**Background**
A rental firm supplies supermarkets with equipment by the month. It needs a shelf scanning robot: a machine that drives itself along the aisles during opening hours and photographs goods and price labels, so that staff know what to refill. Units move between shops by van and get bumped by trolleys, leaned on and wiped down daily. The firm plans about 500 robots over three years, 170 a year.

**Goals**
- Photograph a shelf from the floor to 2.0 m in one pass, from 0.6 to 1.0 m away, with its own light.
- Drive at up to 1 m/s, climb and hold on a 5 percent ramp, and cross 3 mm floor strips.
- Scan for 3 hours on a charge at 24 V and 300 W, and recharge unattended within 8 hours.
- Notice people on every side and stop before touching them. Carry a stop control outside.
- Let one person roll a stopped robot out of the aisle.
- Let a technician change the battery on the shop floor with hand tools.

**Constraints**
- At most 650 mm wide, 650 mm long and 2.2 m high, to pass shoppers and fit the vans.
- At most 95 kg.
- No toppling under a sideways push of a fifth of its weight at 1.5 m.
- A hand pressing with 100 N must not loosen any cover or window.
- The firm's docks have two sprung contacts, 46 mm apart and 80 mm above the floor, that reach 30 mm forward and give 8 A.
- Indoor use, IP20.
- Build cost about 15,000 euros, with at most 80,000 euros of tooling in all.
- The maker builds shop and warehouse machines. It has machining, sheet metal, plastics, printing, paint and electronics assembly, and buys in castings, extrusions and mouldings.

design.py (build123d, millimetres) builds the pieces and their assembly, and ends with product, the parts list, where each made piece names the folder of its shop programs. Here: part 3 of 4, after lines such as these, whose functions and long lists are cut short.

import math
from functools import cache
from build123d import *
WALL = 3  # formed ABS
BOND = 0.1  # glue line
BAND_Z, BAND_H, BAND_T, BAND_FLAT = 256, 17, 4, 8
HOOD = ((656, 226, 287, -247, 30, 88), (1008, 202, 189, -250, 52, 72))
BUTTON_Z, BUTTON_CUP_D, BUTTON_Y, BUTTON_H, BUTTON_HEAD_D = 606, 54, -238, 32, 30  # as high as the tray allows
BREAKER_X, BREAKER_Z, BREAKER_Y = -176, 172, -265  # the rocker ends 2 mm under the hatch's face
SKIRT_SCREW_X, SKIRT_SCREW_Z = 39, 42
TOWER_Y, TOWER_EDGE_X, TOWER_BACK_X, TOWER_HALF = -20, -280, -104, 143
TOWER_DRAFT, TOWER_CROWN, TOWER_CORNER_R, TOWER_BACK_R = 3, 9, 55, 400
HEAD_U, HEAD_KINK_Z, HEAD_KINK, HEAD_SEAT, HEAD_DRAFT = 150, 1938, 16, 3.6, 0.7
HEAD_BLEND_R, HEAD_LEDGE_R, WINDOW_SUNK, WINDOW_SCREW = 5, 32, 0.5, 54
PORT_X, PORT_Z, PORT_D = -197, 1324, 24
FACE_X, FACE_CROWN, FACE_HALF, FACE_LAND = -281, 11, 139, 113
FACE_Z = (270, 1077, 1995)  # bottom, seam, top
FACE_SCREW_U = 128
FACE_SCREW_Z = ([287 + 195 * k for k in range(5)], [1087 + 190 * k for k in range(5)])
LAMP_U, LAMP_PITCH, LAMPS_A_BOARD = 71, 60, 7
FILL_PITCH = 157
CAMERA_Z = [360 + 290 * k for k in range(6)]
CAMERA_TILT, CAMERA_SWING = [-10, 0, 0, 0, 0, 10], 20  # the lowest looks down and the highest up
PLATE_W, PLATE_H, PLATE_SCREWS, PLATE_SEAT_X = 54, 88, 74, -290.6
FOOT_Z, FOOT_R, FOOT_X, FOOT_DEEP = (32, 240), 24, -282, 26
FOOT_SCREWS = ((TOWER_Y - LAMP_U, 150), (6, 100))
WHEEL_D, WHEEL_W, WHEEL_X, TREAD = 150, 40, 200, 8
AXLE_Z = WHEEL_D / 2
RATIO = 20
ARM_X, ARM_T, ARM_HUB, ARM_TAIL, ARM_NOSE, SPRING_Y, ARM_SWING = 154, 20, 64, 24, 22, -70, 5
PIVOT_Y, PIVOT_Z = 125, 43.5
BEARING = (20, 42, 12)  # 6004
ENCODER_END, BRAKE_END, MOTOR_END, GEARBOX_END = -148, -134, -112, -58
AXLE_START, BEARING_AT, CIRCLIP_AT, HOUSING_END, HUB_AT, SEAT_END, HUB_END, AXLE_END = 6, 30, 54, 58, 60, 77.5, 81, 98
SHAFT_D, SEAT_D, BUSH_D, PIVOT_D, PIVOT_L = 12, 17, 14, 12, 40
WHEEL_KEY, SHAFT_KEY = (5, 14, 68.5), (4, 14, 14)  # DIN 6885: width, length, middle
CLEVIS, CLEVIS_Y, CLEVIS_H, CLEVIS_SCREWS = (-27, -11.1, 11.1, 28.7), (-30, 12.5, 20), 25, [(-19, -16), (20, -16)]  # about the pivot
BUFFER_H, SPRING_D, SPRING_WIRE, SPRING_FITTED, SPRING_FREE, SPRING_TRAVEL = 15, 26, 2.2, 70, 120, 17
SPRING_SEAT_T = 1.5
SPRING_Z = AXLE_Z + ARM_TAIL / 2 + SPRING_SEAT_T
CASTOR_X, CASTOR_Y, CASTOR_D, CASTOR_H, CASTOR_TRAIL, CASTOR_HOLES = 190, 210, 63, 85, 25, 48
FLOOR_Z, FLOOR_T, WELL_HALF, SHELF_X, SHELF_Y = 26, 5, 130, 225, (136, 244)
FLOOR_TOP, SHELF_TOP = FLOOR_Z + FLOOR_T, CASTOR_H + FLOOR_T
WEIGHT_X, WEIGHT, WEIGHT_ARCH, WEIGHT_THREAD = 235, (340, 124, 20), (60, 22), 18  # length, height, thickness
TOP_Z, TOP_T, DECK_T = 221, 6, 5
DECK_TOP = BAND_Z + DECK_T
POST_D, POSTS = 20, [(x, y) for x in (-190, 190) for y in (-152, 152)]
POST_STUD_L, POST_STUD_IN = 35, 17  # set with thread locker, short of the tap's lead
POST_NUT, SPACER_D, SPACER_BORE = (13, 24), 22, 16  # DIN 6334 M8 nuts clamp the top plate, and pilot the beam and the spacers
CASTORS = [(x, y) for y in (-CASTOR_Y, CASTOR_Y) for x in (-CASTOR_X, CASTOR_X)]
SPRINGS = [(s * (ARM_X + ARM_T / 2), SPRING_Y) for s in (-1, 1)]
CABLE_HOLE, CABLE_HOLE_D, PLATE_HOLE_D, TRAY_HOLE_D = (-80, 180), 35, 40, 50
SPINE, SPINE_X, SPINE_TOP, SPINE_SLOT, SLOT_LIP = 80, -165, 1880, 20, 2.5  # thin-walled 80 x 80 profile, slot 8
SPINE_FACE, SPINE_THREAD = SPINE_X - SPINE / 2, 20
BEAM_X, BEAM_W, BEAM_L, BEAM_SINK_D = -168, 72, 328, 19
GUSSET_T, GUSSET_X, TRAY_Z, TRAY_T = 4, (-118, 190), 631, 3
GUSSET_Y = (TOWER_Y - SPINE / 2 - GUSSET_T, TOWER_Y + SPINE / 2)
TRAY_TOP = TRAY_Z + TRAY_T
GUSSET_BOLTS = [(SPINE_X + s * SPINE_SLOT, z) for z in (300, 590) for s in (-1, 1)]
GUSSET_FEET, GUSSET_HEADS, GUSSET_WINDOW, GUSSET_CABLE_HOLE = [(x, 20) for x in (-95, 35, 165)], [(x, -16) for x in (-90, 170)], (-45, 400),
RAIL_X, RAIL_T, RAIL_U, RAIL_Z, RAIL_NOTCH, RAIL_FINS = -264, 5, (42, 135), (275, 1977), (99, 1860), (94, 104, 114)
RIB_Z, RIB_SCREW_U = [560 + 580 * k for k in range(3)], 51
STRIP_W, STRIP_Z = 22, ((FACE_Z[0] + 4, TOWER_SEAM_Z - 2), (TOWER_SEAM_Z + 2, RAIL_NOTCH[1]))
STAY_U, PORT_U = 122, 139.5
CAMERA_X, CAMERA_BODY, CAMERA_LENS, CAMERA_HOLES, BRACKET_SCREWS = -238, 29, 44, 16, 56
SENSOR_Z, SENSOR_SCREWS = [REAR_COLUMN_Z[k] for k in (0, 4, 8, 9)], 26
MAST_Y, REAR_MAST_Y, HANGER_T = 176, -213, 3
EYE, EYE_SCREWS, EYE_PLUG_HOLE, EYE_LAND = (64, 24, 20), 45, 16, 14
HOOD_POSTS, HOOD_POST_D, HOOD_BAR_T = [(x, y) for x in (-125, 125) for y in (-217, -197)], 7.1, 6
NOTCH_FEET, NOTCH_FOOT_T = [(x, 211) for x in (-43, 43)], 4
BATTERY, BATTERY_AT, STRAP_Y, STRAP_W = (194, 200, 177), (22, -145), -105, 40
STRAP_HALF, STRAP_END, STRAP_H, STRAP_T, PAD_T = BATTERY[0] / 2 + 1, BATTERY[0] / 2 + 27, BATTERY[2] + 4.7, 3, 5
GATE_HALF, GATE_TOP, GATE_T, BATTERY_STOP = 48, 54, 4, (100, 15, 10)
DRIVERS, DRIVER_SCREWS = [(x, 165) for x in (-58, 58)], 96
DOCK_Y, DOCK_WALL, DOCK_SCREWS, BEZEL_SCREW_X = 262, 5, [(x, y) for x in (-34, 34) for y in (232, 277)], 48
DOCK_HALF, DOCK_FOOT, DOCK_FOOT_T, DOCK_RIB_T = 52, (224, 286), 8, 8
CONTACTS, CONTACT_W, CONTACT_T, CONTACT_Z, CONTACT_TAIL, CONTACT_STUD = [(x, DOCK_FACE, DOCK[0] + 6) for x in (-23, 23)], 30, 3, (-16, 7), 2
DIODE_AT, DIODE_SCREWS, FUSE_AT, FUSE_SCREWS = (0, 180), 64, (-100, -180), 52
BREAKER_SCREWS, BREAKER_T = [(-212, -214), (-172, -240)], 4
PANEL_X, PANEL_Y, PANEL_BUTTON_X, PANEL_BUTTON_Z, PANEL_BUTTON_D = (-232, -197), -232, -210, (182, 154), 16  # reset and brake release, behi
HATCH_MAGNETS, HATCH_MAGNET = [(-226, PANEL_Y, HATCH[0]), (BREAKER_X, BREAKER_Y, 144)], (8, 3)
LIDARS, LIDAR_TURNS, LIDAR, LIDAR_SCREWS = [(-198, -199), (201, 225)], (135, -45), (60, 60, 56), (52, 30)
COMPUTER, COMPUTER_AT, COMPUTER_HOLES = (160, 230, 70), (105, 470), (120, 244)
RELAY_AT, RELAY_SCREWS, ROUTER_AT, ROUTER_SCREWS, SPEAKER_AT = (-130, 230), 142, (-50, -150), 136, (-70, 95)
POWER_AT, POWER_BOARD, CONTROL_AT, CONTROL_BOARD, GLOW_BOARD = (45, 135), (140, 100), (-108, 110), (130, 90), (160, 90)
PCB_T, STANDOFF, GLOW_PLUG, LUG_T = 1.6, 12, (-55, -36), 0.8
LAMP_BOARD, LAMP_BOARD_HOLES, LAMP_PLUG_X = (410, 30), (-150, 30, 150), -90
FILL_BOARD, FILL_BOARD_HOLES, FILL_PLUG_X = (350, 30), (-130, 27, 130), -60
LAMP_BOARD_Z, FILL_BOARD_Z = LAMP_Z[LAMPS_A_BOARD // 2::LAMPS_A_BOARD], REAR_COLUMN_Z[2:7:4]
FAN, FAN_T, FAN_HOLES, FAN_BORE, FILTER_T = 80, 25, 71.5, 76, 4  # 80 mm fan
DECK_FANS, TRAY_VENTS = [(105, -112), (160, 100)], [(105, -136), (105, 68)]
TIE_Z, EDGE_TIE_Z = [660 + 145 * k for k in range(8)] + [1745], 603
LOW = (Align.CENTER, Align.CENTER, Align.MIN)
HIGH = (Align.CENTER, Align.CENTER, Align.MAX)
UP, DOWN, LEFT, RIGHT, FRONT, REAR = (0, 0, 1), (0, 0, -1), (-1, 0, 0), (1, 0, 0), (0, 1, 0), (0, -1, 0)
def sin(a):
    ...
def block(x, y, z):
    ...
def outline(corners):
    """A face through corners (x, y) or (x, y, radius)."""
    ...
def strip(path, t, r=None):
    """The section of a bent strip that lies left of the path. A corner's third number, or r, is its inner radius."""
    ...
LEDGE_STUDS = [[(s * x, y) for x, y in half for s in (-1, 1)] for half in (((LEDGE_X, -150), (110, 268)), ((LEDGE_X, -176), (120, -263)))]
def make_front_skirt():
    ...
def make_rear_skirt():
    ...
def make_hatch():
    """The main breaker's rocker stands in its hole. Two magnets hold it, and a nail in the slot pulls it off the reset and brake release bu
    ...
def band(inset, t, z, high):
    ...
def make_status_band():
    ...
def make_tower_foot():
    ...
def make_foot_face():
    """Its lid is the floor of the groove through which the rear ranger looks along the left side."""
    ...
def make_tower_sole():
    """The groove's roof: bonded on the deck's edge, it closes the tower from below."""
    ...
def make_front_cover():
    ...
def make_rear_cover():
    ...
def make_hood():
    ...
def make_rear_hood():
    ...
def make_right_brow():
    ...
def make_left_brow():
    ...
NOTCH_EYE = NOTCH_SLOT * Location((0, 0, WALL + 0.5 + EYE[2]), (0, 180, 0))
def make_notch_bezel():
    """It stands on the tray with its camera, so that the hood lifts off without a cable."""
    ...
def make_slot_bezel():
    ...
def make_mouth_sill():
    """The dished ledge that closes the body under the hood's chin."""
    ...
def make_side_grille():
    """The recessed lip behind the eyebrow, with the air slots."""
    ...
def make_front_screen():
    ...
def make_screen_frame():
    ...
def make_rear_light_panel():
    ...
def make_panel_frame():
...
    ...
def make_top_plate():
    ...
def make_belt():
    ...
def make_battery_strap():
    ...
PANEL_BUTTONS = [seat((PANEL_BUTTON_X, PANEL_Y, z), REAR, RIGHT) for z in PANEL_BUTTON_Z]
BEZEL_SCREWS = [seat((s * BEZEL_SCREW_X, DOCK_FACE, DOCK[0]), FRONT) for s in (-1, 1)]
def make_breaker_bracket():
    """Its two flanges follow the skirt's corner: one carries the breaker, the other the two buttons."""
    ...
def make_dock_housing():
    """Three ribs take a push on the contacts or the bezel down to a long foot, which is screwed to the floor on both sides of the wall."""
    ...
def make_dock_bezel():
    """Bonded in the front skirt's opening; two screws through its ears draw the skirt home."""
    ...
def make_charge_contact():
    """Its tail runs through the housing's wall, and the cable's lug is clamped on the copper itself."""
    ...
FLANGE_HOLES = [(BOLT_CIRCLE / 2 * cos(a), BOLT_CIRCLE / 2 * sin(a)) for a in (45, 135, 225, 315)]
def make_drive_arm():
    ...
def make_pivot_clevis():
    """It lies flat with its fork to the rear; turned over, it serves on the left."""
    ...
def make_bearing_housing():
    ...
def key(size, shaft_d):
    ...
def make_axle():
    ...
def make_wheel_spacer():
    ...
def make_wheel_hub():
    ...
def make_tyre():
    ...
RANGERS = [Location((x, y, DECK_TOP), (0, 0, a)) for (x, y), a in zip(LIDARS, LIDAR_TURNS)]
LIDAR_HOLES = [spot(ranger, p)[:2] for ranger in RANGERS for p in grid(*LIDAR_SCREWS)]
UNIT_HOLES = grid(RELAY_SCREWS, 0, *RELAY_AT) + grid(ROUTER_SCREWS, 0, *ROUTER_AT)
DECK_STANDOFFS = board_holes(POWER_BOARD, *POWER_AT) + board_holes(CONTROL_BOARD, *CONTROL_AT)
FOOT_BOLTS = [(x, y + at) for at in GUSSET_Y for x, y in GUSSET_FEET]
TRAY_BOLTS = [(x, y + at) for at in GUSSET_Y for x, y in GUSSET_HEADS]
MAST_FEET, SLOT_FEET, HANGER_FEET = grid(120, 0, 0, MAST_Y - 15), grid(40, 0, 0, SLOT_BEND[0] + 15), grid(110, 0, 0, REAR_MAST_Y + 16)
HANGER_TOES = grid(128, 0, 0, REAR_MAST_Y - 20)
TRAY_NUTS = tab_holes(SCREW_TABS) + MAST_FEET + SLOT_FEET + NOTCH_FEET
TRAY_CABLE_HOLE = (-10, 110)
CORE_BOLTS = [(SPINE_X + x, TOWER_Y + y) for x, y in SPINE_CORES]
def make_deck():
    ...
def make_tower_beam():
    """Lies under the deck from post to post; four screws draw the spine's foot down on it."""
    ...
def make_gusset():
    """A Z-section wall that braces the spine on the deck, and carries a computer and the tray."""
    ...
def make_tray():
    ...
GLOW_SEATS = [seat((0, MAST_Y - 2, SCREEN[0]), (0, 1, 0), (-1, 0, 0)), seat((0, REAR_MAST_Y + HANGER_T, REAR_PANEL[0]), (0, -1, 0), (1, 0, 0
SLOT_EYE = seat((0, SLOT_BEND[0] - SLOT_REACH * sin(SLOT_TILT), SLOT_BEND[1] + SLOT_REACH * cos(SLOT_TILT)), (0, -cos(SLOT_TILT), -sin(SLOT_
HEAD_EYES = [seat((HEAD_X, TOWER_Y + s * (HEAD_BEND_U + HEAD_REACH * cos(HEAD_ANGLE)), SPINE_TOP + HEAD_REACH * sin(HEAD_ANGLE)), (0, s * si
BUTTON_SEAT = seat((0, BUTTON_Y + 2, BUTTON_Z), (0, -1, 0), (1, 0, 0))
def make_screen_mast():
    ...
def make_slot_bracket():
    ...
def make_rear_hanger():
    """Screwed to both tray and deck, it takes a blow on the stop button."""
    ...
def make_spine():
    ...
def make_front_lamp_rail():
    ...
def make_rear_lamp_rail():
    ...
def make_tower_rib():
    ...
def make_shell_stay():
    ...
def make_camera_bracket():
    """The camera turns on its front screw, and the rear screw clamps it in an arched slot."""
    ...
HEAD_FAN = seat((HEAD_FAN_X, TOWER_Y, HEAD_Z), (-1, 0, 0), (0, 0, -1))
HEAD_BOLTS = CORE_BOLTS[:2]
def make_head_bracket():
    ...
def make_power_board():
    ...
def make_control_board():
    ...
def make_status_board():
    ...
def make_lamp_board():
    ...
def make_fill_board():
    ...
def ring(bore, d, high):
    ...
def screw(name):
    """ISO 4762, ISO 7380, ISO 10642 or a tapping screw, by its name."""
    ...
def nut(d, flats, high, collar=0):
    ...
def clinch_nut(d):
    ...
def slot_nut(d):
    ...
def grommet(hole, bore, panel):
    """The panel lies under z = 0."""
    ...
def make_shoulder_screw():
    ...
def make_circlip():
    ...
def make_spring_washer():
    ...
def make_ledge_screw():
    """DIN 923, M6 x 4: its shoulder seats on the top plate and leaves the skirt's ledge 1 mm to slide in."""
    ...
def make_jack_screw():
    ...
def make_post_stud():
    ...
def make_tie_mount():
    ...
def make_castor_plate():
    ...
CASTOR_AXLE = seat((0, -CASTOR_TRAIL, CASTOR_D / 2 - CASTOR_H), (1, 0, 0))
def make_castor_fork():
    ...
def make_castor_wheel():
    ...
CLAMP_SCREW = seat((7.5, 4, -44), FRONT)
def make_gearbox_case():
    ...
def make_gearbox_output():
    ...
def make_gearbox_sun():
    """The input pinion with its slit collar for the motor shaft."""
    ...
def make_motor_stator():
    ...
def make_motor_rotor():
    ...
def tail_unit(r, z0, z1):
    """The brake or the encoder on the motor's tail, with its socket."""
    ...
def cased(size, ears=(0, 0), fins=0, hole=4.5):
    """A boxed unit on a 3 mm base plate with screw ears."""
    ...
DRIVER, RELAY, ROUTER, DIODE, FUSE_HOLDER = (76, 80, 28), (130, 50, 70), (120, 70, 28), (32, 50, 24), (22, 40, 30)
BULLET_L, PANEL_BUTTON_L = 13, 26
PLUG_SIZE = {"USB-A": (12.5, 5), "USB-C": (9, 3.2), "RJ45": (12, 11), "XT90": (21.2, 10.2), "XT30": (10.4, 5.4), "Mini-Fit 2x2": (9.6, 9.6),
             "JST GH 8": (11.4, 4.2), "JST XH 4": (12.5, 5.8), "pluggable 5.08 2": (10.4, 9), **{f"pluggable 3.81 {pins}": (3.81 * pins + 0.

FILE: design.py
SOCKETS = {
    "Battery": {port: (plug, (-BATTERY[0] / 2, y, z), LEFT, UP) for port, plug, y, z in (("power", "XT90", 0, 140), ("charge", "XT30", 0, 108), ("gauge", "Micro-Fit 2x2", -35, 90))},
    "Charge diode": {port: (plug, (0, y, DIODE[2]), UP, RIGHT) for port, plug, y in (("dock", "pluggable 5.08 2", 13), ("battery", "XT30", -13))},
    "Motor stator": {"phases": ("Mini-Fit 2x2", (36, 0, MOTOR_END + 26), RIGHT, UP)},
    "Motor brake": {"brake": ("Micro-Fit 2x1", (34, 0, (BRAKE_END + MOTOR_END) / 2), RIGHT, UP)},
    "Motor encoder": {"encoder": ("JST GH 8", (34, 0, (ENCODER_END + BRAKE_END) / 2), RIGHT, FRONT)},
    "Motor driver": {"phases": ("Mini-Fit 2x2", (0, -DRIVER[1] / 2, 19), REAR, RIGHT),
                     **{port: (plug, (x, y, DRIVER[2]), UP, RIGHT) for port, plug, x, y in (
                         ("brake", "Micro-Fit 2x1", 0, -31), ("encoder", "JST GH 8", 0, -14), ("bus", "JST XH 4", 0, 3), ("power", "pluggable 5.08 2", 0, 26), ("safety", "Micro-Fit 2x4", -25, 26))}},
    "Safety relay": {port: (f"pluggable 3.81 {pins}", (x, y, RELAY[2]), UP, RIGHT)
                     for port, pins, x, y in (("status", 5, -51, -12), ("rear", 14, -8, -12), ("hatch", 4, 33, -12), ("power", 2, 53, -12), ("drives", 16, -26, 12), ("front", 10, 38, 12))},
    "Router": {port: (plug, (x, -10, ROUTER[2]), UP, RIGHT) for port, plug, x in (("power", "Micro-Fit 2x1", -25), ("lan2", "RJ45", -5), ("lan1", "RJ45", 18))},
    "Computer": {**{f"usb{k}": ("USB-A", (-COMPUTER[0] / 2, 100 - 22 * (k // 2), 18 + 26 * (k % 2)), LEFT, UP) for k in range(16)},
                 "power": ("pluggable 5.08 2", (-COMPUTER[0] / 2, -90, 18), LEFT, UP), "lan": ("RJ45", (-COMPUTER[0] / 2, -90, 44), LEFT, UP)},
    "Laser ranger": {"usb": ("USB-C", (-12, 0, LIDAR[2]), UP, RIGHT), "safety": ("Micro-Fit 2x5", (12, 0, LIDAR[2]), UP, RIGHT)},
    "Shelf camera": {"usb": ("USB-C", (10, -CAMERA_BODY / 2, 0), REAR, UP)},
    "Depth sensor": {"usb": ("USB-C", (0, 0, -24), DOWN, RIGHT)},
    "Top stock camera": {"usb": ("USB-C", (0, 0, -24), DOWN, RIGHT)},
    "Navigation camera": {"usb": ("USB-C", (0, 0, 0), DOWN, RIGHT)}}


def with_sockets(name, case):
    with BuildPart() as unit:
        add(case)
        for plug, at, out, row in SOCKETS[name].values():
            with Locations(seat(at, out, row)):
                Box(*PLUG_SIZE[plug], 3, mode=Mode.SUBTRACT)
    return unit.part


def make_router():
    with BuildPart() as router:
        add(cased(ROUTER, (ROUTER_SCREWS, 0)))
        with Locations(*grid(96, 0, 0, -24)):
            Cone(5, 3.5, ROUTER[2] + 100, align=LOW)  # aerials
    return router.part


def make_laser_ranger():
    """Hangs upside down through the deck, with its scanning head in the gap."""
    with BuildPart() as ranger:
        with BuildSketch():
            RectangleRounded(*LIDAR[:2], 4)
        extrude(amount=LIDAR[2])
        Cone(20, 22, 30, align=HIGH)
        with Locations(*grid(*LIDAR_SCREWS)):
            Hole(2, 8)
    return ranger.part


def make_battery():
    with BuildPart() as battery:
        Box(*BATTERY, align=LOW)
        fillet(battery.edges().filter_by(Axis.Y), 8)
        with BuildSketch(Plane((0, -BATTERY[1] / 2, BATTERY[2] / 2))):  # handle
            add(strip([(50, 0), (50, -22), (-50, -22), (-50, 0)], 6))
        extrude(amount=9, both=True)
    return battery.part


def make_breaker():
    with BuildPart() as breaker:
        Box(18, 36, 36, align=HIGH)
        Box(22, 42, 2, align=LOW)
        Box(13, 22, 9, align=LOW)
        with BuildSketch(Plane.YZ):  # snap catches
            add(outline([(-18.6, -BREAKER_T - 0.1), (-18, -9), (18, -9), (18.6, -BREAKER_T - 0.1)]))
        extrude(amount=4, both=True)
    return breaker.part


def make_stop_button():
    """Its mushroom head stands clear of the cover by more than its stroke, so that a palm works it."""
    r = BUTTON_HEAD_D / 2
    return turned([(0, -32), (8, -32), (8, -14), (9.5, -14), (9.5, 0), (11, 0), (11, 2), (8, 2), (8, BUTTON_H - 15), (r, BUTTON_H - 12), (r, BUTTON_H, 4), (0, BUTTON_H)])


def make_panel_button():
    r = PANEL_BUTTON_D / 2
    return turned([(0, -PANEL_BUTTON_L), (r - 1, -PANEL_BUTTON_L), (r - 1, -15), (r, -15), (r, 0), (r + 1, 0), (r + 1, 1.5), (r - 2, 2), (r - 2, 2.3), (0, 2.3)])


def make_shelf_camera():
    """29 mm body with a C-mount lens; it looks along -x."""
    with BuildPart() as camera:
        add(block((-8, 24), (-CAMERA_BODY / 2, CAMERA_BODY / 2), (-CAMERA_BODY / 2, CAMERA_BODY / 2)))
        with Locations(seat((0, 0, 0), (-1, 0, 0))):
            add(turned([(0, 8), (12.7, 8), (12.7, 12), (14, 12), (14, CAMERA_LENS), (12, CAMERA_LENS), (10, CAMERA_LENS - 3), (0, CAMERA_LENS - 2)]))
        with Locations(*[seat((x, CAMERA_BODY / 2, 0), (0, 1, 0)) for x in (0, CAMERA_HOLES)]):
            Hole(1.5, 5.5)
    return camera.part


def make_bullet_camera():
    return turned([(0, -BULLET_L), (7, -BULLET_L), (7, 6), (5, 6), (4, 5), (0, 5.5)])


def make_rail_sensor():
    with BuildPart() as sensor:
        Box(36, 28, 24, align=HIGH)
        add(turned([(0, 0), (7, 0), (7, 16), (5.5, 16), (5, 15), (0, 15)]))
        with Locations(*grid(SENSOR_SCREWS, 0)):
            Hole(1.5, 7)
    return sensor.part


def make_navigation_camera():
    with BuildPart() as camera:
        with BuildSketch():
            RectangleRounded(*EYE[:2], 5)
        extrude(amount=EYE[2])
        with Locations(*grid(EYE_SCREWS, 0)):
            Hole(1.5, 5.5)
        with Locations(*[(x, 0, EYE[2]) for x in (-14, 0, 14)]):
            Hole(4, 1)
    return camera.part


def make_fan_guard():
    with BuildPart() as frame:
        with BuildSketch():
            RectangleRounded(FAN + 2, FAN + 2, 5)
            add(holes((5.8, grid(FAN_HOLES, FAN_HOLES)), (FAN_BORE, [(0, 0)])), mode=Mode.SUBTRACT)
            with GridLocations(11, 0, 6, 1):
                Rectangle(1.2, FAN)
            with GridLocations(0, 11, 1, 6):
                Rectangle(FAN, 1.2)
        extrude(amount=FILTER_T)
    return frame.part


def make_fan():
    with BuildPart() as fan:
        with BuildSketch(Plane.XY, Plane.XY.offset(FAN_T - 4)):
            RectangleRounded(FAN, FAN, 3.5)
            add(holes((4.3, grid(FAN_HOLES, FAN_HOLES)), (FAN_BORE, [(0, 0)])), mode=Mode.SUBTRACT)
        extrude(amount=4)
        add(ring(FAN_BORE, FAN - 0.4, FAN_T))
        Cylinder(17.5, FAN_T - 1, align=LOW)
        with PolarLocations(27.5, 4):
            Box(22, 4, 3, align=LOW)
        with Locations((0, 0, 14)), PolarLocations(24, 7):
            Box(22, 22, 1.2, rotation=(45, 0, 0))
    return fan.part


# ---------------------------------------------------------------- assembly

HOME = Location()
WHITE, BLUE, BLACK, GLOW = "#e6e4dc plastic", "#0b4ea8 plastic", "#17181b plastic", "#2df5b0 plastic"
CASTOR = "swivel castor, top plate 60 x 60, 63 x 22 polyurethane, 60 kg"
GEARBOX = "two-stage planetary gearbox 20:1, 60 mm flange, keyed 12 mm shaft, 20 N m, sealed"
MOTOR = "brushless servo motor 24 V 100 W, 3000 rpm, 0.32 N m, 60 mm flange, with 0.2 N m spring brake, Hall sensors and 1000-line encoder"
BULLET = "bullet camera 14 mm, USB 5 V 1 W, with a short lead and a JST GH plug"
FILLER = "white gap-filling methacrylate resin adhesive, 3 ml"
PITCH = {3: 0.5, 4: 0.7, 5: 0.8, 6: 1, 8: 1.25, 10: 1.5, 16: 1, 19: 1}


def up(points, z):
    return [Location((x, y, z)) for x, y in points]


def down(points, z):
    return [Location((x, y, z), (180, 0, 0)) for x, y in points]


def facing(x, points, x_dir=UP):
    """Places that look at the shelf."""
    return [seat((x, y, z), LEFT, x_dir) for y, z in points]


def within(frames, places):
    return [frame * place for frame in frames for place in places]


def on_spine(heights):
    return [Location((SPINE_FACE, TOWER_Y, z)) for z in heights]


def made(folder, material, finish):
    return {"folder": folder, "material": material, "finish": finish}


def standard(name, **more):
    return {"bought": name, **more}


def unit(name, grams, finish, **more):
    return {"bought": name, "grams": grams, "finish": finish, **more}


def thread(d, start, end, male=False):
    return {"male": male, "d": d, "pitch": PITCH[d], "from": start, "to": end}


SENSOR_THREADS = [thread(3, (x, y, 0), (x, y, -7)) for x, y in grid(SENSOR_SCREWS, 0)]
PANEL_THREADS = [thread(PANEL_BUTTON_D, (0, 0, -1), (0, 0, -15), True)]

if __name__ == "__main__":
    axles = [seat((s * ARM_X, 0, AXLE_Z), (s, 0, 0), FRONT) for s in (-1, 1)]

    def along_axles(*stations):
        return within(axles, [Location((0, 0, z)) for z in stations])

    bearings = along_axles(BEARING_AT, BEARING_AT + BEARING[2])
    pivots = [seat((s * ARM_X, PIVOT_Y, PIVOT_Z), (s, 0, 0), FRONT) for s in (-1, 1)]
    contacts = [Location(at) for at in CONTACTS]
    lugs = within(contacts, up([(0, -CONTACT_STUD)], CONTACT_Z[0]))
    computers = [seat((COMPUTER_AT[0], TOWER_Y + s * (SPINE / 2 + GUSSET_T), COMPUTER_AT[1]), (0, s, 0), RIGHT) for s in (-1, 1)]
    standoffs = up(DECK_STANDOFFS, BAND_Z) + within(GLOW_SEATS, up(board_holes(GLOW_BOARD), 0))
    fans = up(DECK_FANS, DECK_TOP) + [HEAD_FAN]
    eyes = [NOTCH_EYE, SLOT_EYE, *HEAD_EYES]
    bracket_z = [z - round(CAMERA_LENS * sin(tilt)) for z, tilt in zip(CAMERA_Z, CAMERA_TILT)]
    cameras = [Location((CAMERA_X, TOWER_Y, z), (0, tilt, 0)) for z, tilt in zip(bracket_z, CAMERA_TILT)]
    spine_bolts = [seat((x, TOWER_Y + s * SPINE / 2, z), (0, s, 0), UP) for s in (-1, 1) for x, z in GUSSET_BOLTS]
    bracket_bolts = facing(SPINE_FACE, [p for z in bracket_z for p in grid(0, BRACKET_SCREWS, TOWER_Y - SPINE_SLOT, z)] + grid(2 * SPINE_SLOT, 0, TOWER_Y, PORT_Z))
    rib_bolts = facing(SPINE_FACE, [p for z in RIB_Z for p in grid(2 * SPINE_SLOT, 0, TOWER_Y, z)])
    sensors = facing(RAIL_X + RAIL_T, [(TOWER_Y - LAMP_U, z) for z in SENSOR_Z])
    lamp_boards = facing(RAIL_X, [(TOWER_Y + LAMP_U, z) for z in LAMP_BOARD_Z])
    fill_boards = facing(RAIL_X, [(TOWER_Y - LAMP_U, z) for z in FILL_BOARD_Z])
    plates = facing(PLATE_SEAT_X, [(TOWER_Y, z) for z in CAMERA_Z], REAR)
    ports = [seat((PORT_X, TOWER_Y + s * STAY_U, PORT_Z), (0, s, 0), RIGHT) for s in (1, -1)]
    lens = HEADS[1] * LENS_SEAT

    strips = [((RAIL_X + FACE_X + WALL) / 2, TOWER_Y + s * FACE_SCREW_U) for s in (1, -1)]

    # Tie mounts and what each is stuck to; the bundle runs along a mount's x
    mounts = {f"{'data' if s < 0 else 'lamp'} {z}": (seat((SPINE_X, TOWER_Y + s * SPINE / 2, z), (0, s, 0), UP), "Spine-1") for s in (-1, 1) for z in TIE_Z}
    mounts.update({name: (seat((x, TOWER_Y + s * (SPINE / 2 + GUSSET_T), z), (0, s, 0), along), f"Gusset-{1 + (s > 0)}") for name, s, x, z, along in (
        ("upper fan-out", -1, -105, 515, RIGHT), ("lower fan-out", -1, -105, 438, RIGHT), ("lamp 370", 1, SPINE_X, 370, UP), ("lamp 515", 1, SPINE_X, 515, UP),
        ("riser", 1, -75, 470, UP), ("tray 400", 1, -112, 400, UP), ("tray 540", 1, -112, 540, UP), ("deck fan", 1, 45, 300, RIGHT), ("ranger data", -1, -105, 360, RIGHT))})
    mounts.update({f"{name} {at}": (seat((x, y, TOP_Z), DOWN, FRONT), "Top plate-1") for name, x in (("battery", -144), ("charge", -184), ("signal", -215)) for at, y in (("rear", -110), ("middle", -15), ("front", 80))})
    mounts.update({name: (seat((x, y, TOP_Z), DOWN, RIGHT), "Top plate-1") for name, x, y in (("battery hole", -130, 186), ("charge driver", -36, 151), ("Left supply", -30, 173), ("Right supply", -30, 195))})
    mounts["slot camera"] = (seat((-22, -20, TRAY_TOP), UP, FRONT), "Tray-1")
    mounts["hanger"] = (seat((-75, REAR_MAST_Y + HANGER_T, 474), FRONT, RIGHT), "Rear hanger-1")  # holds the status lead off the hanger's edge
    mounts["mast"] = (seat((55, MAST_Y, 755), FRONT, UP), "Screen mast-1")
    mounts["stop"] = (seat((-34, 110, DECK_TOP), UP, FRONT), "Deck-1")
    mounts.update({name: (seat((x, y, DECK_TOP), UP, RIGHT), "Deck-1") for name, x, y in (("ranger", 105, 250), ("ranger fork", 15, 250), ("rear ranger", -130, -100))})
    # These hold the tower's cables off the gussets' cut edges
    mounts.update({name: (seat((x, TOWER_Y + s * (SPINE / 2 + GUSSET_T), z), (0, s, 0), along), f"Gusset-{1 + (s > 0)}") for name, s, x, z, along in (
        ("data edge", -1, SPINE_X, EDGE_TIE_Z, UP), ("lamp edge", 1, SPINE_X, EDGE_TIE_Z, UP), ("lamp branch", 1, SPINE_FACE + 10, LAMP_BOARD_Z[0] + LAMP_PLUG_X, RIGHT))})

    places = {
        "Chassis": [HOME],
        "Castor plate": up(CASTORS, CASTOR_H),
        "Castor fork": up(CASTORS, CASTOR_H),
        "Castor wheel": within(up(CASTORS, CASTOR_H), [CASTOR_AXLE]),
        "Castor screw": down(CASTOR_SCREWS, CASTOR_H - 3),
        "Castor nut": up(CASTOR_SCREWS, SHELF_TOP),
        "Pivot clevis": [Location((x, PIVOT_Y, PIVOT_Z), (0, 180 * (x < 0), 0)) for x, _ in SPRINGS],
        "Clevis screw": down(CLEVIS_HOLES, FLOOR_Z),
        "Pivot screw": within(pivots, up([(0, 0)], ARM_T / 2 + CLEVIS[1])),
        "Drive arm": [seat((x - ARM_T / 2, 0, AXLE_Z), RIGHT, FRONT) for x, _ in SPRINGS],
        "Pivot bush": within(pivots, down([(0, 0)], 0) + up([(0, 0)], ARM_T)),
        "Bearing housing": axles,
        "Bearing outer ring": bearings,
        "Bearing inner ring": bearings,
        "Circlip": along_axles(CIRCLIP_AT + 0.05),
        "Axle": axles,
        "Wheel spacer": along_axles(CIRCLIP_AT),
        "Wheel key": axles,
        "Wheel hub": axles,
        "Tyre": along_axles(WHEEL_X - ARM_X),
        "Wheel washer": along_axles(HUB_END),
        "Wheel nut": along_axles(HUB_END + 2.5),
        "Gearbox case": axles,
        "Gearbox output": axles,
        "Gearbox sun": axles,
        "Clamp screw": within(axles, [CLAMP_SCREW]),
        "Gearbox screw": within(axles, up(FLANGE_HOLES, ARM_T + 6)),
        "Motor stator": axles,
        "Motor rotor": axles,
        "Motor brake": axles,
        "Motor encoder": axles,
        "Motor screw": within(axles, down(FLANGE_HOLES, GEARBOX_END - 8)),
        "Buffer": up(SPRINGS, FLOOR_TOP) + up(SPRINGS, SPRING_Z),
        "Spring seat": up(SPRINGS, SPRING_Z - SPRING_SEAT_T),
        "Suspension spring": up(SPRINGS, SPRING_Z),
        "Spring guide": down(SPRINGS, GUIDE_Z),
        "Guide nut": down(SPRINGS, TOP_Z),
        "Guide screw": up(SPRINGS, TOP_Z + TOP_T),
        "Post": up(POSTS, SHELF_TOP),
        "Post screw": down(POSTS, CASTOR_H),
        "Post stud": up(POSTS, TOP_Z - POST_STUD_IN + POST_STUD_L),
        "Post nut": up(POSTS, TOP_Z + TOP_T),
        "Counterweight": [seat((WEIGHT_X, 0, SHELF_TOP), RIGHT, FRONT)],
        "Weight screw": down(WEIGHT_SCREWS, CASTOR_H),
        "Top plate": up([(0, 0)], TOP_Z),
        "Plate grommet": up([CABLE_HOLE], TOP_Z + TOP_T),
        "Belt": [Location((0, 0, TOP_Z + TOP_T), (0, 0, a)) for a in (0, 180)],
        "Deck spacer": up(POSTS[2:], TOP_Z + TOP_T),
        "Tower beam": up([(0, 0)], TOP_Z + TOP_T),
        "Core screw": down(CORE_BOLTS, TOP_Z + TOP_T + BEAM_SINK_D / 2 - 1.12 * 8),
        "Deck": up([(0, 0)], BAND_Z),
        "Deck screw": up(POSTS, DECK_TOP),
        "Deck grommet": up([CABLE_HOLE], DECK_TOP),
        "Battery": up([BATTERY_AT], FLOOR_TOP),
        "Battery strap": up([(BATTERY_AT[0], STRAP_Y)], FLOOR_TOP),
        "Battery pad": up([(BATTERY_AT[0], STRAP_Y)], FLOOR_TOP + STRAP_H),
        "Strap screw": up(STRAP_SCREWS, FLOOR_TOP + STRAP_T),
        "Battery stop": up([STOP_AT], FLOOR_TOP),
        "Battery stop screw": up(STOP_SCREWS, FLOOR_TOP + BATTERY_STOP[2]),
        "Battery gate": [HOME],
        "Gate screw": up(GATE_SCREWS, FLOOR_TOP + GATE_T),
        "Motor driver": up(DRIVERS, FLOOR_TOP),
        "Charge diode": up([DIODE_AT], FLOOR_TOP),
        "Charge fuse": up([FUSE_AT], FLOOR_TOP),
        "Driver screw": up(DRIVER_HOLES, FLOOR_TOP + 3),
        "Dock housing": [HOME],
        "Dock screw": up(DOCK_SCREWS, FLOOR_TOP + DOCK_FOOT_T),
        "Dock insert": BEZEL_SCREWS,
        "Charge contact": contacts,
        "Contact screw": within(contacts, [seat((0, CONTACT_T, 0), FRONT)]),
        "Contact nut": within(contacts, [seat((0, -DOCK_WALL, 0), REAR)]),
        "Lug stud": within(lugs, up([(0, 0)], -CONTACT_T)),
        "Lug washer": within(lugs, up([(0, 0)], LUG_T)),
        "Lug nut": within(lugs, up([(0, 0)], LUG_T + 0.9)),
        "Breaker bracket": [HOME],
        "Breaker screw": up(BREAKER_SCREWS, TOP_Z + TOP_T),
        "Breaker": [seat((BREAKER_X, BREAKER_Y, BREAKER_Z), (0, -1, 0), (1, 0, 0))],
        "Reset button": PANEL_BUTTONS[:1],
        "Brake release": PANEL_BUTTONS[1:],
        "Panel nut": within(PANEL_BUTTONS, down([(0, 0)], -BREAKER_T)),
        "Gusset": [Location((0, y, 0)) for y in GUSSET_Y],
        "Gusset grommet": [seat((GUSSET_CABLE_HOLE[0], y + GUSSET_T, GUSSET_CABLE_HOLE[1]), FRONT) for y in GUSSET_Y],
        "Gusset foot screw": up(FOOT_BOLTS, DECK_TOP + GUSSET_T),
        "Deck nut": down(FOOT_BOLTS, BAND_Z),
        "Spine": up([(SPINE_X, TOWER_Y)], DECK_TOP),
        "Spine screw": within(spine_bolts, up([(0, 0)], GUSSET_T)),
        "Spine nut": within(spine_bolts, up([(0, 0)], -SLOT_LIP)),
        "Computer": computers,
        "Computer screw": within(computers, up(grid(*COMPUTER_HOLES), 3)),
        "Gusset nut": within(computers, down(grid(*COMPUTER_HOLES), -GUSSET_T)) + down(TRAY_BOLTS, TRAY_Z - GUSSET_T),
        "Laser ranger": RANGERS,
        "Ranger screw": down(LIDAR_HOLES, BAND_Z),
        "Safety relay": up([RELAY_AT], DECK_TOP),
        "Router": up([ROUTER_AT], DECK_TOP),
        "Unit screw": up(UNIT_HOLES, DECK_TOP + 3),
        "Power board": up([POWER_AT], BAND_Z + STANDOFF),
        "Control board": up([CONTROL_AT], BAND_Z + STANDOFF),
        "Status board": within(GLOW_SEATS, up([(0, 0)], STANDOFF)),
        "Standoff": standoffs,
        "Board screw": within(standoffs, up([(0, 0)], STANDOFF + PCB_T)),
        "Tray": up([(0, 0)], TRAY_Z),
        "Tray screw": up(TRAY_BOLTS, TRAY_TOP),
        "Tray nut": down(TRAY_NUTS, TRAY_Z),
        "Hood post": up(HOOD_POSTS, TRAY_Z),
        "Stud grommet": up(tab_holes(STUD_TABS), TRAY_TOP),
        "Tray grommet": up([TRAY_CABLE_HOLE], TRAY_TOP),
        "Fan": fans,
        "Fan screw": within(fans[:2], down(grid(FAN_HOLES, FAN_HOLES), -DECK_T)),
        "Head fan screw": within(fans[2:], down(grid(FAN_HOLES, FAN_HOLES), -2)),
        "Fan guard": up(DECK_FANS, DECK_TOP + FAN_T),
        "Guard screw": within(fans[:2], up(grid(FAN_HOLES, FAN_HOLES), FAN_T + FILTER_T)),
        "Speaker": up([SPEAKER_AT], TRAY_TOP),
        "Screen mast": [HOME],
        "Slot bracket": [HOME],
        "Rear hanger": [HOME],
        "Mast screw": up(MAST_FEET + SLOT_FEET, TRAY_TOP + 2) + up(HANGER_FEET, TRAY_TOP),
        "Hanger nut": down(HANGER_FEET, TRAY_Z - HANGER_T),
        "Hanger screw": up(HANGER_TOES, DECK_TOP + HANGER_T),
        "Stop button": [BUTTON_SEAT],
        "Button nut": within([BUTTON_SEAT], down([(0, 0)], -HANGER_T)),
        "Navigation camera": eyes,
        "Eye screw": within(eyes, down(grid(EYE_SCREWS, 0), -2)),
        "Head bracket": [HOME],
        "Head screw": up(HEAD_BOLTS, SPINE_TOP + 2),
        "Tower rib": on_spine(RIB_Z),
        "Shell stay": on_spine([PORT_Z]),
        "Camera bracket": on_spine(bracket_z),
        "Stay nut": within(ports, down([(0, 0)], -2)),
        "Bracket screw": within(bracket_bolts, up([(0, 0)], 2)) + within(rib_bolts, up([(0, 0)], 2.5)),
        "Bracket nut": within(bracket_bolts + rib_bolts, up([(0, 0)], -SLOT_LIP)),
        "Shelf camera": cameras,
        "Camera screw": within(cameras, [seat((x, CAMERA_BODY / 2 + 2, 0), (0, 1, 0)) for x in (0, CAMERA_HOLES)]),
        "Front lamp rail": up([(RAIL_X, TOWER_Y)], 0),
        "Rear lamp rail": up([(RAIL_X, TOWER_Y)], 0),
        "Rib screw": [seat((RAIL_X + RAIL_T + 2.5, TOWER_Y + s * RIB_SCREW_U, z), (1, 0, 0)) for s in (1, -1) for z in RIB_Z],
        "Depth sensor": sensors[:3],
        "Top stock camera": sensors[3:],
        "Sensor screw": within(sensors, up(grid(SENSOR_SCREWS, 0), RAIL_T)),
        "Lamp board": lamp_boards,
        "Fill board": fill_boards,
        "Lamp screw": within(lamp_boards, up([(x, 0) for x in LAMP_BOARD_HOLES], PCB_T)) + within(fill_boards, up([(x, 0) for x in FILL_BOARD_HOLES], PCB_T)),
        "Reflector": within(lamp_boards, up([(LAMP_PITCH * k, 0) for k in range(-3, 4)], PCB_T)) + within(fill_boards, up([(FILL_PITCH * k, 0) for k in (-1, 0, 1)], PCB_T)),
        "Side camera": [POD_EYE],
        "Rear camera": within([lens], up([(0, 0)], -5)),
        "Tie mount": [place for place, _ in mounts.values()],
        "Front skirt": [HOME],
        "Rear skirt": [HOME],
        "Hatch": [HOME],
        "Ledge screw": up(sum(LEDGE_STUDS, []), TOP_Z + TOP_T),
        "Dock bezel": [HOME],
        "Bezel screw": within(BEZEL_SCREWS, up([(0, 0)], WALL)),
        "Skirt screw": [seat((s * SKIRT_SCREW_X, rear_lip_y(SKIRT_SCREW_Z), SKIRT_SCREW_Z), SKIRT_OUT) * Location((0, 0, WALL + 0.4)) for s in (-1, 1)],
        "Hatch magnet": [seat(at, REAR) for at in HATCH_MAGNETS],
        "Tower foot": [HOME],
        "Foot face": [HOME],
        "Foot screw": facing(FOOT_X, FOOT_SCREWS),
        "Tower sole": [HOME],
        "Status band": [HOME],
        "LED strip": [HOME],
        "Front cover": [HOME],
        "Rear cover": [HOME],
        "Mouth sill": [HOME],
        "Side grille": [HOME],
        "Rear light panel": [HOME],
        "Panel frame": [HOME],
        "Button cup": [HOME],
        "Peg tab": PEG_TABS,
        "Screw tab": SCREW_TABS,
        "Catch tab": CATCH_TABS,
        "Catch angle": CATCH_TABS,
        "Catch magnet": within(CATCH_TABS, [CATCH_MAGNET]),
        "Catch screw": up(tab_holes(CATCH_TABS), DECK_TOP + 2),
        "Tab screw": up(tab_holes(SCREW_TABS), TRAY_TOP + 4),
        "Hood": [HOME],
        "Rear hood": [HOME],
        "Stud tab": STUD_TABS,
        "Hood bar": [HOME],
        "Hood screw": up(HOOD_POSTS, HOOD[0][0] + HOOD_BAR_T),
        "Lid ledge": [HOME],
        "Lid key": [HOME],
        "Front screen": [HOME],
        "Screen frame": [HOME],
        "Right brow": [HOME],
        "Left brow": [HOME],
        "Notch bezel": [HOME],
        "Notch screw": up(NOTCH_FEET, TRAY_TOP + NOTCH_FOOT_T),
        "Slot bezel": [HOME],
        "Front tower shell": [HOME],
        "Rear tower shell": [HOME],
        "Tower edge cover": [Location((TOWER_EDGE_X, TOWER_Y + s * TOWER_HALF + WALL * (s < 0), FACE_Z[0]), (0, 0, -s * TOWER_DRAFT)) * Rot(90, 0, 0) for s in (1, -1)],
        "Lower edge strip": up(strips, STRIP_Z[0][0]),
        "Upper edge strip": up(strips, STRIP_Z[1][0]),
        "Head hood": HEADS,
        "Front head blend": [HOME],
        "Rear head blend": [HOME],
        "Head window": HEADS[:1],
        "Rear head window": HEADS[1:],
        "Window screw": within(HEADS, WINDOW_SCREWS),
        "Window nut": within(within(HEADS, WINDOW_SCREWS), down([(0, 0)], WINDOW_SUNK - HEAD_SEAT - 2)),
        "Lens ring": [lens],
        "Camera pod": [HOME],
        "Port cup": ports,
        "Port screw": within(ports, up([(0, 0)], 4)),
        "Port plug": within(ports, up([(0, 0)], PORT_U - STAY_U)),
        "Lower scan face": [HOME],
        "Upper scan face": [HOME],
        "Face screw": facing(FACE_X + 1, [(TOWER_Y + s * FACE_SCREW_U, z) for s in (1, -1) for z in sum(FACE_SCREW_Z, [])]),
        "Camera plate": plates,
        "Plate screw": within(plates, up(grid(0, PLATE_SCREWS), 2)),
        "Plate nut": within(plates, down(grid(0, PLATE_SCREWS), PLATE_SEAT_X - FACE_X + FACE_CROWN - WALL)),
    }

    def copies(name, piece):
        return [place * piece for place in places[name]]

    assembly = Compound(children=[
        *copies("Chassis", make_chassis()),  # Chassis
        *copies("Castor plate", make_castor_plate()),  # Castor plate
        *copies("Castor fork", make_castor_fork()),  # Castor fork
        *copies("Castor wheel", make_castor_wheel()),  # Castor wheel
        *copies("Castor screw", screw("ISO7380 M6x20")),  # Castor screw
        *copies("Castor nut", nut(6, 10, 5.2, 1.8)),  # Castor nut
        *copies("Pivot clevis", make_pivot_clevis()),  # Pivot clevis
        *copies("Clevis screw", screw("ISO7380 M6x16")),  # Clevis screw
        *copies("Pivot screw", make_shoulder_screw()),  # Pivot screw
        *copies("Drive arm", make_drive_arm()),  # Drive arm
        *copies("Pivot bush", turned([(PIVOT_D / 2 + 0.02, -8), (BUSH_D / 2 + 0.02, -8), (BUSH_D / 2 + 0.02, 0), (10, 0), (10, 1), (PIVOT_D / 2 + 0.02, 1)])),  # Pivot bush
        *copies("Bearing housing", make_bearing_housing()),  # Bearing housing
        *copies("Bearing outer ring", ring(27.2, BEARING[1], BEARING[2])),  # Bearing outer ring
        *copies("Bearing inner ring", ring(BEARING[0], 27, BEARING[2])),  # Bearing inner ring
        *copies("Circlip", make_circlip()),  # Circlip
        *copies("Axle", make_axle()),  # Axle
        *copies("Wheel spacer", make_wheel_spacer()),  # Wheel spacer
        *copies("Wheel key", key(WHEEL_KEY, SEAT_D)),  # Wheel key
        *copies("Wheel hub", make_wheel_hub()),  # Wheel hub
        *copies("Tyre", make_tyre()),  # Tyre
        *copies("Wheel washer", ring(13, 24, 2.5)),  # Wheel washer
        *copies("Wheel nut", nut(12, 18, 10.8, 3.6)),  # Wheel nut
        *copies("Gearbox case", make_gearbox_case()),  # Gearbox case
        *copies("Gearbox output", make_gearbox_output()),  # Gearbox output
        *copies("Gearbox sun", make_gearbox_sun()),  # Gearbox sun
        *copies("Clamp screw", screw("ISO4762 M3x10")),  # Clamp screw
        *copies("Gearbox screw", screw("ISO4762 M5x35")),  # Gearbox screw
        *copies("Motor stator", with_sockets("Motor stator", make_motor_stator())),  # Motor stator
        *copies("Motor rotor", make_motor_rotor()),  # Motor rotor
        *copies("Motor brake", with_sockets("Motor brake", tail_unit(28, BRAKE_END, MOTOR_END))),  # Motor brake
        *copies("Motor encoder", with_sockets("Motor encoder", tail_unit(22, ENCODER_END, BRAKE_END))),  # Motor encoder
        *copies("Motor screw", screw("ISO4762 M4x16")),  # Motor screw
        *copies("Buffer", turned([(0, -10), (3, -10), (3, 0), (10, 0), (10, BUFFER_H, 2), (0, BUFFER_H)])),  # Buffer
        *copies("Spring seat", ring(6.4, 25, SPRING_SEAT_T)),  # Spring seat
        *copies("Suspension spring", make_suspension_spring()),  # Suspension spring
        *copies("Spring guide", make_spring_guide()),  # Spring guide
        *copies("Guide nut", clinch_nut(8)),  # Guide nut
        *copies("Guide screw", make_jack_screw()),  # Guide screw
        *copies("Post", make_post()),  # Post
        *copies("Post screw", screw("ISO4762 M8x20")),  # Post screw
        *copies("Post stud", make_post_stud()),  # Post stud
        *copies("Post nut", nut(8, *POST_NUT)),  # Post nut
        *copies("Counterweight", make_counterweight()),  # Counterweight
        *copies("Weight screw", screw("ISO4762 M8x20")),  # Weight screw
        *copies("Top plate", make_top_plate()),  # Top plate
        *copies("Plate grommet", grommet(PLATE_HOLE_D, PLATE_HOLE_D - 6, TOP_T)),  # Plate grommet
        *copies("Belt", make_belt()),  # Belt
        *copies("Deck spacer", make_deck_spacer()),  # Deck spacer
        *copies("Tower beam", make_tower_beam()),  # Tower beam
        *copies("Core screw", screw("ISO10642 M8x50")),  # Core screw
        *copies("Deck", make_deck()),  # Deck
        *copies("Deck screw", screw("ISO4762 M8x20")),  # Deck screw
        *copies("Deck grommet", grommet(CABLE_HOLE_D, CABLE_HOLE_D - 5, DECK_T)),  # Deck grommet
        *copies("Battery", with_sockets("Battery", make_battery())),  # Battery
        *copies("Battery strap", make_battery_strap()),  # Battery strap
        *copies("Battery pad", Box(160, 30, PAD_T, align=HIGH)),  # Battery pad
        *copies("Strap screw", screw("ISO7380 M5x8")),  # Strap screw
        *copies("Battery stop", make_battery_stop()),  # Battery stop
        *copies("Battery stop screw", screw("ISO7380 M5x16")),  # Battery stop screw
        *copies("Battery gate", make_battery_gate()),  # Battery gate
        *copies("Gate screw", screw("ISO7380 M5x10")),  # Gate screw
        *copies("Motor driver", with_sockets("Motor driver", cased(DRIVER, (0, DRIVER_SCREWS)))),  # Motor driver
        *copies("Charge diode", with_sockets("Charge diode", cased(DIODE, (0, DIODE_SCREWS)))),  # Charge diode
        *copies("Charge fuse", cased(FUSE_HOLDER, (0, FUSE_SCREWS))),  # Charge fuse
        *copies("Driver screw", screw("ISO7380 M4x8")),  # Driver screw
        *copies("Dock housing", make_dock_housing()),  # Dock housing
        *copies("Dock screw", screw("ISO7380 M5x12")),  # Dock screw
        *copies("Dock insert", turned([(2, -6), (2.5, -6), (2.5, 0), (2, 0)])),  # Dock insert
        *copies("Charge contact", make_charge_contact()),  # Charge contact
        *copies("Contact screw", screw("ISO10642 M3x14")),  # Contact screw
        *copies("Contact nut", nut(3, 5.5, 2.4, 1.6)),  # Contact nut
        *copies("Lug stud", turned([(0, 0), (2, 0), (2, 11.5), (1.5, 12), (0, 12)])),  # Lug stud
        *copies("Lug washer", make_spring_washer()),  # Lug washer
        *copies("Lug nut", nut(4, 7, 3.2)),  # Lug nut
        *copies("Breaker bracket", make_breaker_bracket()),  # Breaker bracket
        *copies("Breaker screw", screw("ISO7380 M4x10")),  # Breaker screw
        *copies("Breaker", make_breaker()),  # Breaker
        *copies("Reset button", make_panel_button()),  # Reset button
        *copies("Brake release", make_panel_button()),  # Brake release
        *copies("Panel nut", nut(PANEL_BUTTON_D, 18, 3)),  # Panel nut
        *copies("Gusset", make_gusset()),  # Gusset
        *copies("Gusset grommet", grommet(CABLE_HOLE_D, CABLE_HOLE_D - 5, GUSSET_T)),  # Gusset grommet
        *copies("Gusset foot screw", screw("ISO7380 M6x16")),  # Gusset foot screw
        *copies("Deck nut", clinch_nut(6)),  # Deck nut
        *copies("Spine", make_spine()),  # Spine
        *copies("Spine screw", screw("ISO4762 M8x16")),  # Spine screw
        *copies("Spine nut", slot_nut(8)),  # Spine nut
        *copies("Computer", with_sockets("Computer", cased(COMPUTER, COMPUTER_HOLES, 12, 5.5))),  # Computer
        *copies("Computer screw", screw("ISO7380 M5x10")),  # Computer screw
        *copies("Gusset nut", clinch_nut(5)),  # Gusset nut
        *copies("Laser ranger", with_sockets("Laser ranger", make_laser_ranger())),  # Laser ranger
        *copies("Ranger screw", screw("ISO7380 M4x12")),  # Ranger screw
        *copies("Safety relay", with_sockets("Safety relay", cased(RELAY, (RELAY_SCREWS, 0)))),  # Safety relay
        *copies("Router", with_sockets("Router", make_router())),  # Router
        *copies("Unit screw", screw("ISO7380 M4x8")),  # Unit screw
        *copies("Power board", make_power_board()),  # Power board
        *copies("Control board", make_control_board()),  # Control board
        *copies("Status board", make_status_board()),  # Status board
        *copies("Standoff", ring(3, 4.2, STANDOFF)),  # Standoff
        *copies("Board screw", screw("ISO7380 M3x6")),  # Board screw
        *copies("Tray", make_tray()),  # Tray
        *copies("Tray screw", screw("ISO7380 M5x10")),  # Tray screw
        *copies("Tray nut", clinch_nut(4)),  # Tray nut
        *copies("Hood post", ring(4, HOOD_POST_D, HOOD[0][0] - TRAY_Z)),  # Hood post
        *copies("Stud grommet", grommet(12, 8, TRAY_T)),  # Stud grommet
        *copies("Tray grommet", grommet(TRAY_HOLE_D, TRAY_HOLE_D - 6, TRAY_T)),  # Tray grommet
        *copies("Fan", make_fan()),  # Fan
        *copies("Fan screw", screw("TAPPING 5.5x13")),  # Fan screw
        *copies("Head fan screw", screw("TAPPING 5.5x9.5")),  # Head fan screw
        *copies("Fan guard", make_fan_guard()),  # Fan guard
        *copies("Guard screw", screw("TAPPING 5.5x9.5")),  # Guard screw
        *copies("Speaker", turned([(0, 0), (28, 0), (28, 24), (24, 24), (8, 18), (0, 20)])),  # Speaker
        *copies("Screen mast", make_screen_mast()),  # Screen mast
        *copies("Slot bracket", make_slot_bracket()),  # Slot bracket
        *copies("Rear hanger", make_rear_hanger()),  # Rear hanger
        *copies("Mast screw", screw("ISO7380 M4x8")),  # Mast screw
        *copies("Hanger nut", clinch_nut(4)),  # Hanger nut
        *copies("Hanger screw", screw("ISO7380 M4x8")),  # Hanger screw
        *copies("Stop button", make_stop_button()),  # Stop button
        *copies("Button nut", nut(19, 22, 3)),  # Button nut
        *copies("Navigation camera", with_sockets("Navigation camera", make_navigation_camera())),  # Navigation camera
        *copies("Eye screw", screw("ISO7380 M3x6")),  # Eye screw
        *copies("Head bracket", make_head_bracket()),  # Head bracket
        *copies("Head screw", screw("ISO4762 M8x16")),  # Head screw
        *copies("Tower rib", make_tower_rib()),  # Tower rib
        *copies("Shell stay", make_shell_stay()),  # Shell stay
        *copies("Camera bracket", make_camera_bracket()),  # Camera bracket
        *copies("Stay nut", clinch_nut(4)),  # Stay nut
        *copies("Bracket screw", screw("ISO7380 M6x12")),  # Bracket screw
        *copies("Bracket nut", slot_nut(6)),  # Bracket nut
        *copies("Shelf camera", with_sockets("Shelf camera", make_shelf_camera())),  # Shelf camera
        *copies("Camera screw", screw("ISO7380 M3x6")),  # Camera screw
        *copies("Front lamp rail", make_front_lamp_rail()),  # Front lamp rail
        *copies("Rear lamp rail", make_rear_lamp_rail()),  # Rear lamp rail
        *copies("Rib screw", screw("ISO7380 M5x8")),  # Rib screw
        *copies("Depth sensor", with_sockets("Depth sensor", make_rail_sensor())),  # Depth sensor
        *copies("Top stock camera", with_sockets("Top stock camera", make_rail_sensor())),  # Top stock camera
        *copies("Sensor screw", screw("ISO7380 M3x10")),  # Sensor screw
        *copies("Lamp board", make_lamp_board()),  # Lamp board
        *copies("Fill board", make_fill_board()),  # Fill board
        *copies("Lamp screw", screw("ISO7380 M3x8")),  # Lamp screw
        *copies("Reflector", turned([(6.5, 0), (8.5, 0), (9.6, 11), (8.8, 11)])),  # Reflector
        *copies("Side camera", make_bullet_camera()),  # Side camera
        *copies("Rear camera", make_bullet_camera()),  # Rear camera
        *copies("Tie mount", make_tie_mount()),  # Tie mount
        *copies("Front skirt", make_front_skirt()),  # Front skirt
        *copies("Rear skirt", make_rear_skirt()),  # Rear skirt
        *copies("Hatch", make_hatch()),  # Hatch
        *copies("Ledge screw", make_ledge_screw()),  # Ledge screw
        *copies("Dock bezel", make_dock_bezel()),  # Dock bezel
        *copies("Bezel screw", screw("ISO7380 M4x10")),  # Bezel screw
        *copies("Skirt screw", screw("ISO7380 M4x10")),  # Skirt screw
        *copies("Hatch magnet", Cylinder(HATCH_MAGNET[0] / 2, HATCH_MAGNET[1], align=LOW)),  # Hatch magnet
        *copies("Tower foot", make_tower_foot()),  # Tower foot

        *copies("Foot face", make_foot_face()),  # Foot face
        *copies("Foot screw", screw("TAPPING 3.5x13")),  # Foot screw
        *copies("Tower sole", make_tower_sole()),  # Tower sole
        *copies("Status band", make_status_band()),  # Status band
        *copies("LED strip", band(BAND_T + BOND, 2, DECK_TOP + 0.5, 10)),  # LED strip
        *copies("Front cover", make_front_cover()),  # Front cover
        *copies("Rear cover", make_rear_cover()),  # Rear cover
        *copies("Mouth sill", make_mouth_sill()),  # Mouth sill
        *copies("Side grille", make_side_grille()),  # Side grille
        *copies("Rear light panel", make_rear_light_panel()),  # Rear light panel
        *copies("Panel frame", make_panel_frame()),  # Panel frame
        *copies("Button cup", make_button_cup()),  # Button cup
        *copies("Peg tab", make_peg_tab()),  # Peg tab
        *copies("Screw tab", make_screw_tab()),  # Screw tab
        *copies("Catch tab", make_catch_tab()),  # Catch tab
        *copies("Catch angle", make_catch_angle()),  # Catch angle
        *copies("Catch magnet", turned([(0, 0), (6, 0), (6, 3), (0, 3)])),  # Catch magnet
        *copies("Catch screw", screw("ISO7380 M4x8")),  # Catch screw
        *copies("Tab screw", screw("ISO7380 M4x10")),  # Tab screw
        *copies("Hood", make_hood()),  # Hood
        *copies("Rear hood", make_rear_hood()),  # Rear hood
        *copies("Stud tab", make_stud_tab()),  # Stud tab
        *copies("Hood bar", make_hood_bar()),  # Hood bar
        *copies("Hood screw", screw("ISO7380 M4x12")),  # Hood screw
        *copies("Lid ledge", make_lid_ledge()),  # Lid ledge
        *copies("Lid key", make_lid_key()),  # Lid key
        *copies("Front screen", make_front_screen()),  # Front screen
        *copies("Screen frame", make_screen_frame()),  # Screen frame
        *copies("Right brow", make_right_brow()),  # Right brow
        *copies("Left brow", make_left_brow()),  # Left brow
        *copies("Notch bezel", make_notch_bezel()),  # Notch bezel
        *copies("Notch screw", screw("ISO7380 M4x10")),  # Notch screw
        *copies("Slot bezel", make_slot_bezel()),  # Slot bezel
        *copies("Front tower shell", make_front_tower_shell()),  # Front tower shell
        *copies("Rear tower shell", make_rear_tower_shell()),  # Rear tower shell
        *copies("Tower edge cover", make_tower_edge_cover()),  # Tower edge cover
        *copies("Lower edge strip", make_lower_edge_strip()),  # Lower edge strip
        *copies("Upper edge strip", make_upper_edge_strip()),  # Upper edge strip
        *copies("Head hood", make_head_hood()),  # Head hood
        *copies("Front head blend", make_front_head_blend()),  # Front head blend
        *copies("Rear head blend", make_rear_head_blend()),  # Rear head blend
        *copies("Head window", make_head_window()),  # Head window
        *copies("Rear head window", make_rear_head_window()),  # Rear head window
        *copies("Window screw", screw("ISO7380 M3x10")),  # Window screw
        *copies("Window nut", nut(3, 5.5, 2.4, 1.6)),  # Window nut
        *copies("Lens ring", make_lens_ring()),  # Lens ring
        *copies("Camera pod", make_camera_pod()),  # Camera pod
        *copies("Port cup", make_port_cup()),  # Port cup
        *copies("Port screw", screw("ISO7380 M4x10")),  # Port screw
        *copies("Port plug", turned([(0, 0), (7.8, 0), (7.8, -6), (8.6, -6), (9.25, -5), (9.25, 0), (13, 0), (13, 1.5, 1.2), (0, 1.5)])),  # Port plug
        *copies("Lower scan face", make_lower_scan_face()),  # Lower scan face
        *copies("Upper scan face", make_upper_scan_face()),  # Upper scan face
        *copies("Face screw", screw("ISO7380 M4x25")),  # Face screw
        *copies("Camera plate", make_camera_plate()),  # Camera plate
        *copies("Plate screw", screw("ISO7380 M3x10")),  # Plate screw
        *copies("Plate nut", nut(3, 5.5, 2.4, 1.6)),  # Plate nut
    ])

    def each(name, first=1, last=None):
        return [f"{name}-{k}" for k in range(first, (last or len(places[name])) + 1)]

    def put(names, way=UP, travel=60):
        """A step of the order; a name without a number stands for all copies."""
        names = names.split(", ") if isinstance(names, str) else names
        return {"put": [c for n in names for c in (each(n) if n in places else [n])], "from": way, "travel": travel}

    def group(name, *steps):
        return {"group": name, "steps": list(steps)}

    def behind(place):
        return tuple(-Plane(place).z_dir)

    def mounts_on(copy, prefix=""):
        return [f"Tie mount-{k}" for k, (name, (_, on)) in enumerate(mounts.items(), 1) if on == copy and name.startswith(prefix)]

    def joined(how, names, to):
        return [[name, to, how] for name in put(names)["put"]]

    # ---- The two wheel drives
    bodies, joints, joins, couples, drives, springs, stops, drive_steps = {"frame": ["Chassis-1"]}, [], [], [], [], [], [], []
    for k, (side, s) in enumerate((("left", -1), ("right", 1)), 1):
        def own(*names):
            return [c for n in names for c in each(n, (k - 1) * len(places[n]) // 2 + 1, k * len(places[n]) // 2)]

        out, inboard, centre, spring = (s, 0, 0), (-s, 0, 0), (s * WHEEL_X, 0, AXLE_Z), SPRINGS[k - 1]
        arm, wheel, rotor = f"{side} arm", f"{side} wheel", f"{side} rotor"
        bodies[arm] = own("Drive arm", "Pivot bush", "Bearing housing", "Bearing outer ring", "Circlip", "Gearbox case", "Gearbox screw",
                          "Motor stator", "Motor brake", "Motor encoder", "Motor screw", "Spring seat") + [f"Buffer-{k + 2}"]
        bodies[wheel] = own("Axle", "Bearing inner ring", "Wheel spacer", "Wheel key", "Wheel hub", "Tyre", "Wheel washer", "Wheel nut", "Gearbox output")
        bodies[rotor] = own("Motor rotor", "Gearbox sun", "Clamp screw")
        joints += [{"name": arm, "type": "hinge", "on": "frame", "moves": arm, "at": (spring[0], PIVOT_Y, PIVOT_Z), "axis": LEFT, "range": [-ARM_SWING, ARM_SWING]},
                   {"name": wheel, "type": "hinge", "on": arm, "moves": wheel, "at": centre, "axis": LEFT},
                   {"name": rotor, "type": "hinge", "on": arm, "moves": rotor, "at": (s * (ARM_X + GEARBOX_END), 0, AXLE_Z), "axis": LEFT}]
        stops += [{"joint": arm, "at": -ARM_SWING, "between": [f"Drive arm-{k}", f"Buffer-{k}"]}, {"joint": arm, "at": ARM_SWING, "between": [f"Buffer-{k + 2}", f"Spring guide-{k}"]}]
        couples.append({"follows": rotor, "drive": wheel, "ratio": RATIO, "between": own("Gearbox sun", "Gearbox output"), "unit": True})
        drives.append({"joint": wheel, "by": own("Motor stator", "Motor rotor"), "rated": 5.7, "peak": 15, "speed": 780, "brake": True})
        springs.append({"copy": f"Suspension spring-{k}", "from": ["frame", (*spring, SPRING_Z + SPRING_FITTED)], "to": [arm, (*spring, SPRING_Z)]})
        joins += [*joined("press", own("Pivot bush"), f"Drive arm-{k}"), *joined("press", own("Bearing outer ring"), f"Bearing housing-{k}"),
                  *joined("press", own("Bearing inner ring"), f"Axle-{k}"), [*own("Circlip", "Bearing housing"), "snap"],
                  [*own("Tyre", "Wheel hub"), "glue"], [*own("Gearbox sun", "Motor rotor"), "clamp"]]
        drive_steps += [
            group(f"{side} tyre", put(own("Wheel hub")), put(own("Tyre"), out)),
            group(f"{side} drive", put(own("Bearing housing")),
                  *[put(pair, out) for pair in zip(own("Bearing outer ring"), own("Bearing inner ring"))], put(own("Circlip"), out), put(own("Axle"), inboard, 110),
                  put(own("Drive arm"), inboard), put(own("Pivot bush")[:1], inboard), put(own("Pivot bush")[1:], out),
                  put(own("Gearbox case", "Gearbox output", "Gearbox sun"), inboard), put(own("Gearbox screw"), out),
                  put(own("Motor stator", "Motor rotor", "Motor brake", "Motor encoder"), inboard), put(own("Motor screw"), inboard, 110), put(own("Clamp screw"), (0, 0, s)),
                  put(own("Wheel spacer"), out), put(own("Wheel key"), FRONT), put(f"@{side} tyre", out, 90), put(own("Wheel washer"), out), put(own("Wheel nut"), out),
                  put(own("Spring seat")), put(f"Buffer-{k + 2}")),
            put(f"@{side} drive", UP, 200), put(own("Pivot screw"), out, 80)]
